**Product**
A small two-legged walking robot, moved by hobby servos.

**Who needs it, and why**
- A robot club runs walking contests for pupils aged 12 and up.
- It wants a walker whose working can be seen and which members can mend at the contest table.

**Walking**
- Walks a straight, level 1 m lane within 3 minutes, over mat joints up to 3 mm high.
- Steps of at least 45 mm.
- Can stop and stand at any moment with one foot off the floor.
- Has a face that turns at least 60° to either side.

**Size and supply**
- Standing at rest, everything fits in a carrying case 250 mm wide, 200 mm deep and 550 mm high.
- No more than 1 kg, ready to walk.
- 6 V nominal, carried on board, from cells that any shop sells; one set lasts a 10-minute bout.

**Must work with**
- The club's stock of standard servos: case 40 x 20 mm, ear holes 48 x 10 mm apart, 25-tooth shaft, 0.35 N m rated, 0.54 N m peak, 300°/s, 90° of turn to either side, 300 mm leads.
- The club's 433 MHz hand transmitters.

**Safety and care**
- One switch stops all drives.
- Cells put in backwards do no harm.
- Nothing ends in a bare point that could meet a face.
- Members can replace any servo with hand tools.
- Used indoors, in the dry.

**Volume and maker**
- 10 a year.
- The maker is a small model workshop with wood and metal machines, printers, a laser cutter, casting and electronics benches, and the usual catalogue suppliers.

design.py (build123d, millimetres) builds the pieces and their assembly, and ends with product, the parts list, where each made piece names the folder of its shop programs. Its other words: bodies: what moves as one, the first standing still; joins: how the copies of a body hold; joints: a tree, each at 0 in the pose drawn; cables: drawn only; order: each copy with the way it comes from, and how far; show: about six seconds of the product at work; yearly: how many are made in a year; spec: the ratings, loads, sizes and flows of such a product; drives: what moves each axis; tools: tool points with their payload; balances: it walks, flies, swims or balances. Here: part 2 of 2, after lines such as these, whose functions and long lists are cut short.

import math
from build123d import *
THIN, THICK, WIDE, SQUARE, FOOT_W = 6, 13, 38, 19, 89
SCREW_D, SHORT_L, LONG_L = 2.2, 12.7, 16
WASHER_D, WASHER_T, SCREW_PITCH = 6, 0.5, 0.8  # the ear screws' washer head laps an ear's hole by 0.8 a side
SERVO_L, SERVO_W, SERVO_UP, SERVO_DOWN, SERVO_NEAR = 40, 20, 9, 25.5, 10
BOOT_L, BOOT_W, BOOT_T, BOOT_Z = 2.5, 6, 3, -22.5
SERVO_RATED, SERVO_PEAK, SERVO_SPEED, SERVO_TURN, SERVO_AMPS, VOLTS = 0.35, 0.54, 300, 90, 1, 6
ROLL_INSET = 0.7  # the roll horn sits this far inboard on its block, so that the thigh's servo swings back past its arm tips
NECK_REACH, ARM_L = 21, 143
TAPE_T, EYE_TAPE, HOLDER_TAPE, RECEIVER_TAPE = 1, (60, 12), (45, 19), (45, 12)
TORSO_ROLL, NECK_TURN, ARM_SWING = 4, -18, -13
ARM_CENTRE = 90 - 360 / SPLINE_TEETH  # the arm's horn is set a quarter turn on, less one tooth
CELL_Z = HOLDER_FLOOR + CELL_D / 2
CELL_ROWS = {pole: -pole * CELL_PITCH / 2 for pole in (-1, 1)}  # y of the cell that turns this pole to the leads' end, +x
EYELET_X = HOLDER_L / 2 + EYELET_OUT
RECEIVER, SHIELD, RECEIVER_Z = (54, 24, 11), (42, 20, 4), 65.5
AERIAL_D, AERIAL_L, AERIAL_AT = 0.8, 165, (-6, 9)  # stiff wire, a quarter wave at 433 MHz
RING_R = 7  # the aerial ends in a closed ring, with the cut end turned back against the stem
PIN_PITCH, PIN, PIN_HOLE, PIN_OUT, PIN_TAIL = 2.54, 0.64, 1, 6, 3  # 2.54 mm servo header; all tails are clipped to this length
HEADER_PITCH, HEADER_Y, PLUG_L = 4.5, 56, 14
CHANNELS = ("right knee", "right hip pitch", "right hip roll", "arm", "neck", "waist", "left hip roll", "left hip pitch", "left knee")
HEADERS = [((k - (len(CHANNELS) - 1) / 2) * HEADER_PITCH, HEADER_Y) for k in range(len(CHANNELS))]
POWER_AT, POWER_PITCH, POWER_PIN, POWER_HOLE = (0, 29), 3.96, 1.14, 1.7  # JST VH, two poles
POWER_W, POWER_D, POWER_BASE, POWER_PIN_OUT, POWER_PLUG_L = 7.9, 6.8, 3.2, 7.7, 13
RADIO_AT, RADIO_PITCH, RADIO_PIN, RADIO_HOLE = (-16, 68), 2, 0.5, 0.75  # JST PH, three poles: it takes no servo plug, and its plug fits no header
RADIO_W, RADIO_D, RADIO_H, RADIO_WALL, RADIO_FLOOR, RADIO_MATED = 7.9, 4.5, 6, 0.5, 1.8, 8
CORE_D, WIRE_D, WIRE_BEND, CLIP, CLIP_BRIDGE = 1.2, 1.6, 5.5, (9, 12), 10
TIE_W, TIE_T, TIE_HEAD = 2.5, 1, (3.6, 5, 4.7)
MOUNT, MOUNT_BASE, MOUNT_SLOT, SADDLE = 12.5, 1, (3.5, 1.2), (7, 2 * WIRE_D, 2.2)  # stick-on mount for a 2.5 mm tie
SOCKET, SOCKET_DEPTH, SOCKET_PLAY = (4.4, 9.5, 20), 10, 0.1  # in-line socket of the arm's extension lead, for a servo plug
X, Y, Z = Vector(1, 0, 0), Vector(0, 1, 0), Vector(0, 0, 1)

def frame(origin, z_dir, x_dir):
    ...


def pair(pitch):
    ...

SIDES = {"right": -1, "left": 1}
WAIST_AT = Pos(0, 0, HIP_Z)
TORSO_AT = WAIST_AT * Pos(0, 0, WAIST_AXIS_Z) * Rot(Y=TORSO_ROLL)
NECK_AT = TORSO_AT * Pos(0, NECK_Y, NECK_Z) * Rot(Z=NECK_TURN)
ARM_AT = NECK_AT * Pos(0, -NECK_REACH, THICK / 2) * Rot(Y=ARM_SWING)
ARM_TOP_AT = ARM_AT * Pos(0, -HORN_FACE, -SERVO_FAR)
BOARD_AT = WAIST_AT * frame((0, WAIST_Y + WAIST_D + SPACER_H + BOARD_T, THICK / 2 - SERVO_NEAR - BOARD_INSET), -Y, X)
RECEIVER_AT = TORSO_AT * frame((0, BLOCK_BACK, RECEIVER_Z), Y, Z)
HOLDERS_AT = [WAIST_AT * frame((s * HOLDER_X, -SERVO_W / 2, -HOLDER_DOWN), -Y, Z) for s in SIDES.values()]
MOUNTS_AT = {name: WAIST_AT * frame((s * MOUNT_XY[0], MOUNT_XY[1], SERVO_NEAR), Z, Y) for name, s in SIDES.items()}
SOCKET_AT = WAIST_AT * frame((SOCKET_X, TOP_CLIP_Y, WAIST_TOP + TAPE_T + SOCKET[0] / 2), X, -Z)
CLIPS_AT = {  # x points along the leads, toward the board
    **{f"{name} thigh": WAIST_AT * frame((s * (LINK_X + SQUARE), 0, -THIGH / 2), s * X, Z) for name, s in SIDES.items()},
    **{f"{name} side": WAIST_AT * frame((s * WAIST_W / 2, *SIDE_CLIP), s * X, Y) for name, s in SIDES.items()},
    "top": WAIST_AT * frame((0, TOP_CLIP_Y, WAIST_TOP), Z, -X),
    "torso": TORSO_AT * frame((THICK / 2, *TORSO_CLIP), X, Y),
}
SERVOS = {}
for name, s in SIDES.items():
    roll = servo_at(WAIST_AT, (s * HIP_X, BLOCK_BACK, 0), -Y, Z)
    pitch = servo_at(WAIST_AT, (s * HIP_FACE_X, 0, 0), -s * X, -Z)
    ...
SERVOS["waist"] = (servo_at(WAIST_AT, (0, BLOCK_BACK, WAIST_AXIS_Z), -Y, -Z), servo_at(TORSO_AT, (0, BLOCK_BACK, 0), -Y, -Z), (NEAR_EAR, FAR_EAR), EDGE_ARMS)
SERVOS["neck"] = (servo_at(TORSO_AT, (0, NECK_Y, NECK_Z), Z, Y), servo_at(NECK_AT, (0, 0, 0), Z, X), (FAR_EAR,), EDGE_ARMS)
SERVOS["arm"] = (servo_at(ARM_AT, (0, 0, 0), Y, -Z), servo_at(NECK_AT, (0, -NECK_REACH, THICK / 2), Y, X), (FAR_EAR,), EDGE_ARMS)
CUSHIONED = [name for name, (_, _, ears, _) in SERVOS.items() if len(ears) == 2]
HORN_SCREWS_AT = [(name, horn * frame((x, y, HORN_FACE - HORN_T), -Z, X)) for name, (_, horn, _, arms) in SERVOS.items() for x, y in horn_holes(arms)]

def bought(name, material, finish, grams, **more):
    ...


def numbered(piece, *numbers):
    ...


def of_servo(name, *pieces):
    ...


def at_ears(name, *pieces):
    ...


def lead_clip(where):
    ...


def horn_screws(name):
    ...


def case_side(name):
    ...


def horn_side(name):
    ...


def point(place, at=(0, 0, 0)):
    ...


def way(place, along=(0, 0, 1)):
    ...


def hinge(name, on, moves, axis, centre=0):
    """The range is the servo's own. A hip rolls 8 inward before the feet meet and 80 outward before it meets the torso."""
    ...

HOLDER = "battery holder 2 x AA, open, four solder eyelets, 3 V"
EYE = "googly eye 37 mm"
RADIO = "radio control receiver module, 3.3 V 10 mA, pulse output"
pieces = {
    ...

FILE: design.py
    "Ear screw": bought("washer-head tapping screw 2.2 x 16, head 6 mm", "steel", "zinc steel", 0.7, threads=[
        {"male": True, "d": SCREW_D, "pitch": -SCREW_PITCH, "from": [0, 0, 0], "to": [0, 0, -LONG_L]}]),
    "Long screw": {"bought": "WOOD 2.2x16"},
    "Grommet": bought("servo ear grommet for a 4.4 mm hole", "rubber", "black rubber", 0.1),
    "Half grommet": bought("servo ear grommet, cut in half", "rubber", "black rubber", 0.05),
    "Sleeve": bought("servo ear sleeve 3 x 5.2, flanged", "brass", "brass", 0.15),
    "Ear bush": bought("shoulder bush 4.3 x 2.3, flange 6, bore 2.4", "brass", "brass", 0.3),
    "Header": bought("pin header 1x3, 2.54 mm pitch, straight, 3 A", "brass in PBT", "black plastic", 0.2),
    "Plug": bought("servo plug, three contacts at 2.54 mm, 3 A", "PA6", "black plastic", 0.4),
    "Extension socket": bought("servo extension lead 100 mm with keyed in-line socket, 3 A", "brass in PA6", "black plastic", 1),
    "Power header": bought("JST VH header, 2 poles, 10 A", "brass in PA6", "white plastic", 0.6),
    "Power plug": bought("JST VH plug, 2 poles, keyed, 10 A", "PA6", "white plastic", 0.8),
    "Receiver header": bought("JST PH header, 3 poles, shrouded, 2 A", "brass in PA6", "white plastic", 0.2),
    "Receiver plug": bought("JST PH plug, 3 poles, keyed, 2 A", "PA6", "white plastic", 0.2),
    "Slide switch": bought("slide switch, one pole, two ways, three straight pins at 2.5 mm, 0.2 A", "brass in PA6", "black plastic", 0.6),
    "Cable tie": bought("cable tie 2.5 x 250, nylon, 80 N", "PA6", "black plastic", 0.5, flexible=True),
    "Wire tie": bought("cable tie 2.5 x 100, black nylon, 80 N, closed round a saddle", "PA6", "black plastic", 0.15),
    "Tie mount": bought("self-adhesive cable tie mount 12.5 x 12.5", "PA6", "black plastic", 0.3),
    "Lead clip": bought("self-adhesive cable clip 9 x 12", "PA6", "white plastic", 0.3),
    "Holder tape": bought("double-sided foam tape 45 x 19", "foam", "white plastic", 0.1),
    "Receiver tape": bought("double-sided foam tape 45 x 12", "foam", "white plastic", 0.1),
    "Socket tape": bought("double-sided foam tape 15 x 9", "foam", "white plastic", 0.05),
    "Eye tape": bought("double-sided foam tape 60 x 12", "foam", "white plastic", 0.1),
    "Battery holder": bought(HOLDER, "ABS", "black plastic", 6),
    "Battery contacts": bought(HOLDER, "spring steel", "nickel", 1, flexible=True),
    "Cell fuse": bought("resettable strap fuse (PTC) 22 x 7, 15 V, holds 3 A, trips from 6 A, 25 mOhm", "nickel", "nickel", 0.3),
    "Cell": bought("CELL AA", "steel", "#aab2c8 paint", 23),
    "Receiver": bought(RADIO, "ABS", "black plastic", 10),
    "Receiver shield": bought(RADIO, "tinned steel", "zinc steel", 3),
    "Eye back": bought(EYE, "PS", "white plastic", 1),
    "Eye dome": bought(EYE, "PET", "clear plastic", 0.6),
    "Pupil": bought(EYE, "PS", "black plastic", 0.2, rattles=True),
}

bodies, joints = {"waist": ["Upper plate-1", "Lower plate-1"]}, []
for k, (name, s) in enumerate(SIDES.items(), 1):
    roll, pitch, knee = f"{name} hip roll", f"{name} hip pitch", f"{name} knee"
    bodies[f"{name} hip"] = [f"Hip block-{k}", *horn_side(roll), *horn_side(pitch)]
    bodies[f"{name} thigh"] = [f"Thigh link-{k}", lead_clip(f"{name} thigh"), f"Holder tape-{k}", f"Battery holder-{k}", f"Battery contacts-{k}",
                               f"Ear plate-{k}", f"Cell fuse-{k}", f"Tie mount-{k}", f"Wire tie-{k}",
                               *numbered("Contact guard", 2 * k - 1, 2 * k),
                               *numbered("Cell", 2 * k - 1, 2 * k), *case_side(pitch), *case_side(knee)]
    bodies[f"{name} shin"] = [f"{name.title()} shin-1", f"Foot-{k}", *numbered("Sole pad", *range(4 * k - 3, 4 * k + 1)),
                              *numbered("Long screw", *range(4 * k - 3, 4 * k + 1)), *horn_side(knee)]
    joints += [hinge(roll, "waist", f"{name} hip", -s * Y), hinge(pitch, f"{name} hip", f"{name} thigh", -X), hinge(knee, f"{name} thigh", f"{name} shin", X)]
bodies["torso"] = ["Torso-1", "Neck strip-1", "Long screw-12", "Long screw-13", "Receiver tape-1", "Receiver-1", "Receiver shield-1",
                   lead_clip("torso"), *horn_side("waist"), *case_side("neck")]
bodies["neck"] = ["Neck block-1", *horn_side("neck"), *horn_side("arm")]
bodies["arm"] = ["Arm-1", "Eye tape-1", *[f"{piece}-{k}" for piece in ("Eye back", "Eye dome", "Pupil") for k in (1, 2)], *case_side("arm")]
joints += [
    hinge("waist", "waist", "torso", Y, -TORSO_ROLL),
    hinge("neck", "torso", "neck", way(NECK_AT), -NECK_TURN),
    hinge("arm", "neck", "arm", way(ARM_AT, Y), ARM_CENTRE - ARM_SWING),
]

joins = [
    *[[f"Sole pad-{k + 1}", f"Foot-{k // 4 + 1}", "glue"] for k in range(8)],
    *[[f"Header-{k}", "Controller board-1", "solder"] for k in range(1, len(HEADERS) + 1)],
    *[[f"Plug-{k}", f"Header-{k}", "press"] for k in range(1, len(HEADERS) + 1)],
    ["Plug-10", "Extension socket-1", "press"], ["Extension socket-1", "Socket tape-1", "glue"], ["Socket tape-1", "Upper plate-1", "glue"],
    ["Power header-1", "Controller board-1", "solder"], ["Power plug-1", "Power header-1", "press"],
    ["Receiver header-1", "Controller board-1", "solder"], ["Receiver plug-1", "Receiver header-1", "press"],
    ["Slide switch-1", "Controller board-1", "solder"],
    [lead_clip("top"), "Upper plate-1", "glue"], [lead_clip("torso"), "Torso-1", "glue"],
    ["Receiver tape-1", "Torso-1", "glue"], ["Receiver-1", "Receiver tape-1", "glue"], ["Eye tape-1", "Arm-1", "glue"],
    ["Cable tie-1", *of_servo("left hip roll", "Servo case"), "tie"],
]
for k, name in enumerate(SIDES, 1):
    joins += [
        [f"Holder tape-{k}", *of_servo(f"{name} hip pitch", "Servo case"), "glue"], [f"Battery holder-{k}", f"Holder tape-{k}", "glue"],
        [lead_clip(f"{name} thigh"), f"Thigh link-{k}", "glue"], [lead_clip(f"{name} side"), *of_servo(f"{name} hip roll", "Servo case"), "glue"],
        [f"Tie mount-{k}", *of_servo(f"{name} hip pitch", "Servo case"), "glue"], [f"Wire tie-{k}", f"Tie mount-{k}", "tie"],
        [f"Cell fuse-{k}", f"Battery contacts-{k}", "solder"], [f"Eye back-{k}", "Eye tape-1", "glue"],
        *[[cell, f"Battery holder-{k}", "snap"] for cell in numbered("Cell", 2 * k - 1, 2 * k)],
        *[[guard, f"Battery contacts-{k}", "glue"] for guard in numbered("Contact guard", 2 * k - 1, 2 * k)],
    ]


# Order of assembly
def put(copies, source=None, travel=30):
    copies = [copies] if isinstance(copies, str) else copies
    return {"put": copies, "from": list(source), "travel": travel} if source else {"put": copies}


def servo_group(name):
    """A servo with its grommets and sleeves, or its bushes."""
    out = Vector(way(SERVOS[name][0]))
    linings = {"Grommet": -out, "Sleeve": -out} if name in CUSHIONED else {"Ear bush": out}
    return {"group": name, "steps": [
        put(of_servo(name, "Servo case", "Servo case screws", "Servo output")),
        *[put(at_ears(name, piece), source, 10) for piece, source in linings.items()]]}


def mount(name):
    """The ear screws go in first; then the horn is centred and screwed on."""
    out = way(SERVOS[name][0])
    return [put(at_ears(name, "Ear screw"), out, 25), put(of_servo(name, "Horn"), out, 10), put(of_servo(name, "Centre screw"), out, 12)]


def screw_horn(name):
    return put(horn_screws(name), way(SERVOS[name][0], -Z), 50)


order = [servo_group(name) for name in SERVOS]
for k, (name, s) in enumerate(SIDES.items(), 1):
    pitch, knee, soles = f"{name} hip pitch", f"{name} knee", range(4 * k - 3, 4 * k + 1)
    order += [{"group": f"{name} leg", "steps": [
        put(f"Thigh link-{k}"), put(f"Ear plate-{k}", -s * X), put(f"@{pitch}", Z), *mount(pitch), put(f"@{knee}", -Z), *mount(knee),
        put(f"Hip block-{k}", -s * X), screw_horn(pitch), put(f"{name.title()} shin-1", -s * X), screw_horn(knee),
        put(f"Foot-{k}", -Z), put(numbered("Long screw", *soles), -Z), put(numbered("Sole pad", *soles), -Z), put(lead_clip(f"{name} thigh"), s * X)]}]
UP, AHEAD = Vector(way(TORSO_AT)), Vector(way(ARM_AT, -Y))
order += [
    {"group": "upper body", "steps": [
        put("Torso-1"), put("Neck strip-1", Y), put(numbered("Long screw", 12, 13), Y), put("@neck", UP), *mount("neck"),
        put("Neck block-1", UP), screw_horn("neck"),
        {"group": "head", "steps": [put("@arm"), put("Arm-1", way(ARM_AT, -Z)), *mount("arm")]}, put("@head", AHEAD), screw_horn("arm"),
        {"group": "waist middle", "steps": [put("@waist"), put("Upper plate-1", Z), put("Waist block-3", -Z), *mount("waist")]},
        put("@waist middle", Y), screw_horn("waist")]},
    put("Lower plate-1"),
    *[step for k, name in enumerate(SIDES, 1) for step in (put(f"@{name} hip roll", Z), put(f"Waist block-{k}", Z), *mount(f"{name} hip roll"))],
    *[step for name in SIDES for step in (put(f"@{name} leg", -Y, 200), screw_horn(f"{name} hip roll"))],
    put("@upper body", Z, 70), put(numbered("Long screw", 9, 10), Z), put("Long screw-11", -Z),
    {"put": ["Cable tie-1"], "in_place": "tied"},
    *[put(lead_clip(where), way(CLIPS_AT[where])) for where in ("right side", "left side", "top", "torso")],
    {"group": "controller", "steps": [
        put("Controller board-1"), put([*numbered("Header", *range(1, len(HEADERS) + 1)), "Power header-1", "Receiver header-1", "Slide switch-1"], Y, 10)]},
    put(numbered("Half grommet", 1, 2, 3), Y), put("@controller", Y), put(numbered("Short screw", *[len(HORN_SCREWS_AT) + k for k in (1, 2, 3)]), Y),
    put([*numbered("Plug", *range(1, len(HEADERS) + 1)), "Power plug-1", "Receiver plug-1"], Y),
    {"group": "extension", "steps": [put("Extension socket-1"), put("Plug-10", X, 15)]}, put("Socket tape-1", Z), put("@extension", Z),
    put("Receiver tape-1", way(TORSO_AT, X)), put(["Receiver-1", "Receiver shield-1"], way(TORSO_AT, X), 50),
    put(numbered("Holder tape", 1, 2), -Y),
    *[{"group": f"holder {k}", "steps": [
        put([f"Battery holder-{k}", f"Battery contacts-{k}"]), put(numbered("Contact guard", 2 * k - 1, 2 * k), -Y),
        put(f"Cell fuse-{k}", -Z, 10)]} for k in (1, 2)],
    *[put(f"@holder {k}", -Y) for k in (1, 2)],
    put(numbered("Tie mount", 1, 2), Z), *[{"put": [f"Wire tie-{k}"], "in_place": "tied"} for k in (1, 2)], put(numbered("Cell", 1, 2, 3, 4), -Y),
    put("Eye tape-1", AHEAD), *[put([f"Eye back-{k}", f"Eye dome-{k}", f"Pupil-{k}"], AHEAD) for k in (1, 2)],
]


# Rails: VBAT, four AA cells in series, 6 V (4.8 V rechargeable): the left holder's plus (red) and the right holder's minus (black) go to the
# power plug, and a third wire links the holders. All three are fine-stranded silicone hook-up wire, 0.35 mm2, cut to length (180, 180 and 430),
# soldered to the holders' upper eyelets and tied down on the thigh, so that the hips bend only the loop behind the tie.
# Each holder's cells are joined by a strap fuse: a short between its wires (10 A) trips it within seconds, with the robot on or off.
# VSERVO is VBAT behind the board's resettable fuse (holds 3 A, trips from 5 A) and two transistors back to back. The slide switch turns them off,
# which stops every drive, and reversed cells never turn them on. Cells, wires, fuses and transistors have 0.62 ohm together:
# walking takes about 2 A and leaves 4.8 V; nine stalled servos, each 1 A at 6 V, take 4.7 A and leave 3.1 V.
# The fuses guard against a short in the leads. A single jammed servo trips none of them and can get hot enough to burn a finger:
# the board still lacks the cut-off that it needs before release.
# +3V3, 40 mA, feeds controller and receiver. Its regulator is fed by a step-up stage that gives 4.7 V or more from 2 V on, so it stands with
# all nine stalled, also on 4.8 V (VSERVO is 2.5 V then). Should it fall to 3.1 V, a supervisor holds the controller in reset.
# Each servo holds its own driver and position sensor; its lead brings ground (black), VSERVO (red) and its pulse (white) from its header in CHANNELS.
# The arm's 300 mm lead ends behind the clip on top of the waist, where a 100 mm extension takes it on; the other eight reach their headers.
# The receiver's lead takes ground and +3V3 from its own keyed socket
# The legs' leads pass under the torso's swing to a clip on each side of the waist; those of head and receiver leave the torso backward,
# and loop behind its swing to a clip on top. Each loop is long enough for its joints' whole range; a lead with more to spare is shortened at its plug.
def via(body, place, *spots):
    return [(body, (place * Pos(at)).position, None) for at in spots]


def on_waist(*spots):
    return via("waist", WAIST_AT, *spots)


def held(body, place):
    """An outlet, clip or plug: the lead runs along its x, with the cores side by side along its y."""
    return [(body, place.position, place)]


def clipped(body, where, lift, aside=0):
    return [spot for x in pair(CLIP[0]) for spot in held(body, CLIPS_AT[where] * Pos(x, aside, lift))]


def plugged(at, height, across=Y):
    return held("waist", BOARD_AT * frame((*at, -height), Z.cross(across), Z))


def headings(route):
    """At each free place, the tangent of the circle through it and its neighbours."""
    ways = []
    for k, (_, at, place) in enumerate(route):
        if place:
            ways.append(Vector(way(place, X)))
        else:
            before, after = at - route[k - 1][1], route[k + 1][1] - at
            ways.append((before / before.dot(before) + after / after.dot(after)).normalized())
    return ways


def wire(finish, route, d=WIRE_D):
    return {"d": d, "finish": finish, "through": [[body, list(at), list(to)] for (body, at, _), to in zip(route, headings(route))]}


def flat_lead(route, plug_pitch, first_pitch=CORE_D):
    """Three cores side by side, which twist evenly between the places that hold them and fan out to each plug or socket."""
    ways, across, last = headings(route), [Vector(way(route[0][2], Y))], 0
    for k, ((_, _, place), to) in enumerate(zip(route[1:], ways[1:]), 1):
        across.append((across[-1] - to * across[-1].dot(to)).normalized())
        if place:
            goal = Vector(way(place, Y))
            twist = (math.atan2(across[k].cross(goal).dot(to), across[k].dot(goal)) + math.pi / 2) % math.pi - math.pi / 2
            for j in range(last + 1, k + 1):
                turn = twist * (j - last) / (k - last)
                across[j] = across[j] * math.cos(turn) + ways[j].cross(across[j]) * math.sin(turn)
            last = k
    hand = math.copysign(1, across[-1].dot(Vector(way(route[-1][2], Y))))
    pitches = [first_pitch, (CORE_D + first_pitch) / 2, *[CORE_D] * (len(route) - 4), (CORE_D + plug_pitch) / 2, plug_pitch]
    return [{"d": CORE_D, "finish": f"{colour} plastic",
             "through": [[on, list(at + side * hand * core * pitch), list(to)] for (on, at, _), to, side, pitch in zip(route, ways, across, pitches)]}
            for core, colour in zip((-1, 0, 1), ("black", "red", "white"))]


def boot(name, body):
    return held(body, SERVOS[name][0] * Pos(SERVO_NEAR + BOOT_L, 0, BOOT_Z))


def into_header(name, side):
    """A half loop from below (side -1) or above (1) into the plug on this servo's header."""
    header, height = HEADERS[CHANNELS.index(name)], PIN_PITCH + PLUG_L
    loop = via("waist", BOARD_AT * Pos(*header, -height), (0, side * 15, -6), (0, side * 6, -8.5))
    return [*loop, *plugged(header, height)]


def servo_lead(name, body, route, side):
    return flat_lead([*boot(name, body), *route, *into_header(name, side)], PIN_PITCH)


def in_line(z):
    """The back of the arm's plug, or of the socket that takes it."""
    return held("waist", SOCKET_AT * Pos(Z=z) * Rot(Y=90))


def aerial():
    foot = RECEIVER_AT * Pos(RECEIVER[0] / 2, *AERIAL_AT)
    closed = 360 - math.degrees(math.acos(1 - AERIAL_D / RING_R))
    ring = [foot * Pos(AERIAL_L - RING_R, RING_R) * Rot(Z=closed * k / 8) * Pos(Y=-RING_R) for k in range(9)]
    return wire("black plastic", [spot for place in (foot, *ring) for spot in held("torso", place)], AERIAL_D)


def sided(side, *spots):
    return [(side * x, y, z) for x, y, z in spots]


def on_thigh(name, *spots):
    s = SIDES[name]
    return via(f"{name} thigh", WAIST_AT * Pos(X=s * ROLL_INSET), *sided(s, *spots))


def holder_wire(name, pole):
    """From a holder's eyelet under the tie on the hip servo, and in a loop to the clip on the waist's side."""
    s, thigh = SIDES[name], f"{name} thigh"
    terminal = HOLDERS_AT[list(SIDES).index(name)] * Pos(EYELET_X, CELL_ROWS[pole], TAPE_T + CELL_Z)
    if pole == s:
        slew, out, loop, aside = 5, (54, 14.5, 12.5), [(58, 30, 14.5), (59.5, 40, 27), (48, 38, 35), (34, 36.5, 25)], -1.2
    else:
        slew, out, loop, aside = 45, (51, 13, 13), [(54.5, 31, 15), (57, 37, 29), (46.5, 35, 40), (33, 36, 29)], 1.2
    over = [spot for turn in (0, 45, 90) for spot in held(thigh, terminal * Rot(X=pole * slew) * Pos(Z=-WIRE_BEND) * Rot(Y=turn) * Pos(Z=WIRE_BEND))]
    tied = [spot for x in pair(TIE_W) for spot in held(thigh, MOUNTS_AT[name] * Pos(x, -pole * WIRE_D / 2, MOUNT_BASE + SADDLE[2] + WIRE_D / 2))]
    return [*over, *tied, *on_thigh(name, out), *on_waist(*sided(s, *loop)), *clipped("waist", f"{name} side", 2.2, s * aside)]


def supply_wire(finish, name):
    s = SIDES[name]
    plug = plugged((POWER_AT[0] + s * POWER_PITCH / 2, POWER_AT[1]), POWER_BASE + POWER_PLUG_L)
    return wire(finish, [*holder_wire(name, s), *on_waist(*sided(s, (28, 67.5, 22), (19, 81, 22.5), (8, 86, 22))), *plug])


def backward(route):
    return [(body, at, place and place * Rot(Z=180)) for body, at, place in reversed(route)]


cables = []
for name, s in SIDES.items():
    thigh, side = f"{name} thigh", f"{name} side"
    cables += servo_lead(f"{name} knee", thigh, [
        *on_thigh(name, (71, 0, -96.5), (75, 0, -94), (76, 0, -88), (73.5, 0, -68)), *clipped(thigh, thigh, 7.6),
        *on_thigh(name, (71.5, 1, -10), (73.5, 14, 10.5)),
        *on_waist(*sided(s, (72, 30, 13.5), (63, 39, 15), (41, 37.5, 21.5))), *clipped("waist", side, 7.6),
        *on_waist(*sided(s, (34, 67, 23.5), (24, 78, 26)))], -1)
    cables += servo_lead(f"{name} hip pitch", thigh, [
        *on_thigh(name, (60.5, 3, 18), (57, 6.5, 17)),
        *on_waist(*sided(s, (64.5, 27.5, 17), (59.5, 41, 7.5), (43.5, 32, 12.5))), *clipped("waist", side, 5),
        *on_waist(*sided(s, (30.5, 67, 24.5), (20, 76, 27)))], -1)
    cables += servo_lead(f"{name} hip roll", "waist", on_waist(*sided(s, (17.5, 55.5, -20), (8, 58.5, -24.5), (4.5, 67.5, -6.5), (9, 71.5, 13), (9, 78.5, 24.5))), -1)
cables += [
    *servo_lead("waist", "waist", on_waist((1, 55, 52), (5.5, 53.5, 59), (20.5, 53.5, 63.5), (26.5, 62, 64.5), (20.5, 72.5, 67), (9.5, 79.5, 68.5)), 1),
    *servo_lead("neck", "torso", [
        *via("torso", TORSO_AT, (3.5, -34, 112.5), (10, -28.5, 103), (10, -16.5, 85), (9.5, -7, 73)), *clipped("torso", "torso", 3),
        *via("torso", TORSO_AT, (16.5, 21, 68.5), (18.5, 33.5, 66.5)),
        *on_waist((31, 42.5, 92), (37, 42.5, 73), (23, 42, 59)), *clipped("waist", "top", 5),
        *on_waist((-16.5, 47, 60), (-26, 58, 68.5), (-20.5, 68, 73.5), (-5, 76, 72.5))], 1),
    *flat_lead([
        *boot("arm", "arm"), *via("arm", ARM_AT, (3, -34.5, 20), (12.5, -26.5, 11), (16.5, -20.5, 0.5)), *via("neck", NECK_AT, (27, -24, -45)),
        *via("torso", TORSO_AT, (18, -16, 79)), *clipped("torso", "torso", 6),
        *via("torso", TORSO_AT, (18.5, 21, 71), (22.5, 34, 69)),
        *on_waist((37, 42, 91), (42, 42, 70), (25, 42, 55.5)), *clipped("waist", "top", 2.5), *in_line(PLUG_L)], PIN_PITCH),
    *flat_lead([*in_line(SOCKET_DEPTH - SOCKET[2]), *on_waist((-40, 47, 55.5), (-37, 57.5, 62), (-22, 67.5, 67.5), (-9, 74.5, 68.5)), *into_header("arm", 1)],
               PIN_PITCH, PIN_PITCH),
    *flat_lead([
        *held("torso", RECEIVER_AT * Pos(-RECEIVER[0] / 2, 0, TAPE_T + RECEIVER[2] / 2) * Rot(Z=180)),
        *via("torso", TORSO_AT, (6.5, 24.5, 33), (12.5, 28, 37), (15, 32, 46.5)),
        *on_waist((23.5, 41.5, 89.5), (32.5, 43.5, 73), (17, 42, 60)), *clipped("waist", "top", 7.5),
        *on_waist((-15.5, 45, 61.5), (-27, 55.5, 75.5), (-27, 70, 80.5), (-19.5, 82.5, 71.5), (-16.5, 78, 62.5)), *plugged(RADIO_AT, RADIO_MATED, X)], RADIO_PITCH),
    aerial(),
    supply_wire("red plastic", "left"),
    supply_wire("black plastic", "right"),
    wire("red plastic", [*holder_wire("right", 1), *on_waist(
        (-32.5, 62.5, 28.5), (-33, 58.5, 47), (-29.5, 47.5, 64.5), (-20.5, 48, 74.5), (0, 51, 75.5), (20, 52, 73), (30, 53, 62), (32.5, 59, 47), (32.5, 63, 29)),
        *backward(holder_wire("left", -1))]),
]


LEAN, HIP_LIFT, KNEE_LIFT, STEP = 45, 8, 50, 20  # a step is 2 x THIGH x sin(STEP) = 54 long


def leg(name, angle):
    """Hip and knee turn alike, so the shin stays upright and the sole level."""
    return {f"{name} hip pitch": angle, f"{name} knee": angle}


def stride(swing, stance, look, arm, step):
    """Leans until the weight is over the stance foot, rolls that hip to raise the other, swings the free leg and sets it down."""
    roll = f"{stance} hip roll"
    return [
        {"move": {"waist": SIDES[stance] * LEAN - TORSO_ROLL, "neck": look, "arm": arm}, "seconds": 1.2},
        {"move": {roll: HIP_LIFT}, "seconds": 0.3},
        {"move": {**leg(swing, KNEE_LIFT), **leg(stance, 0)}, "seconds": 0.6},
        {"move": {roll: 0, **leg(swing, step), **leg(stance, -step)}, "seconds": 0.6},
    ]


show = [*stride("right", "left", 90, 150, STEP), *stride("left", "right", 0, 100, 0), {"move": {"waist": 0, "neck": 0, "arm": 0}, "seconds": 1}]

product = {
    "name": "Wooden nine-servo biped walker",
    "yearly": 10,
    "balances": True,
    "pieces": pieces,
    "bodies": bodies,
    "joins": joins,
    "joints": joints,
    "drives": [{"joint": name, "by": of_servo(name, "Servo case", "Servo output"), "rated": SERVO_RATED, "peak": SERVO_PEAK,
                "speed": SERVO_SPEED, "brake": False} for name in SERVOS],
    "tools": [{"on": "Arm-1", "at": point(ARM_TOP_AT, (0, -SQUARE / 2, -ARM_L)), "payload_kg": 0}],  # the arm is a counterweight and carries nothing
    "cables": cables,
    "order": order,
    "show": show,
    "spec": {"grams": 820, "volts": VOLTS},
}
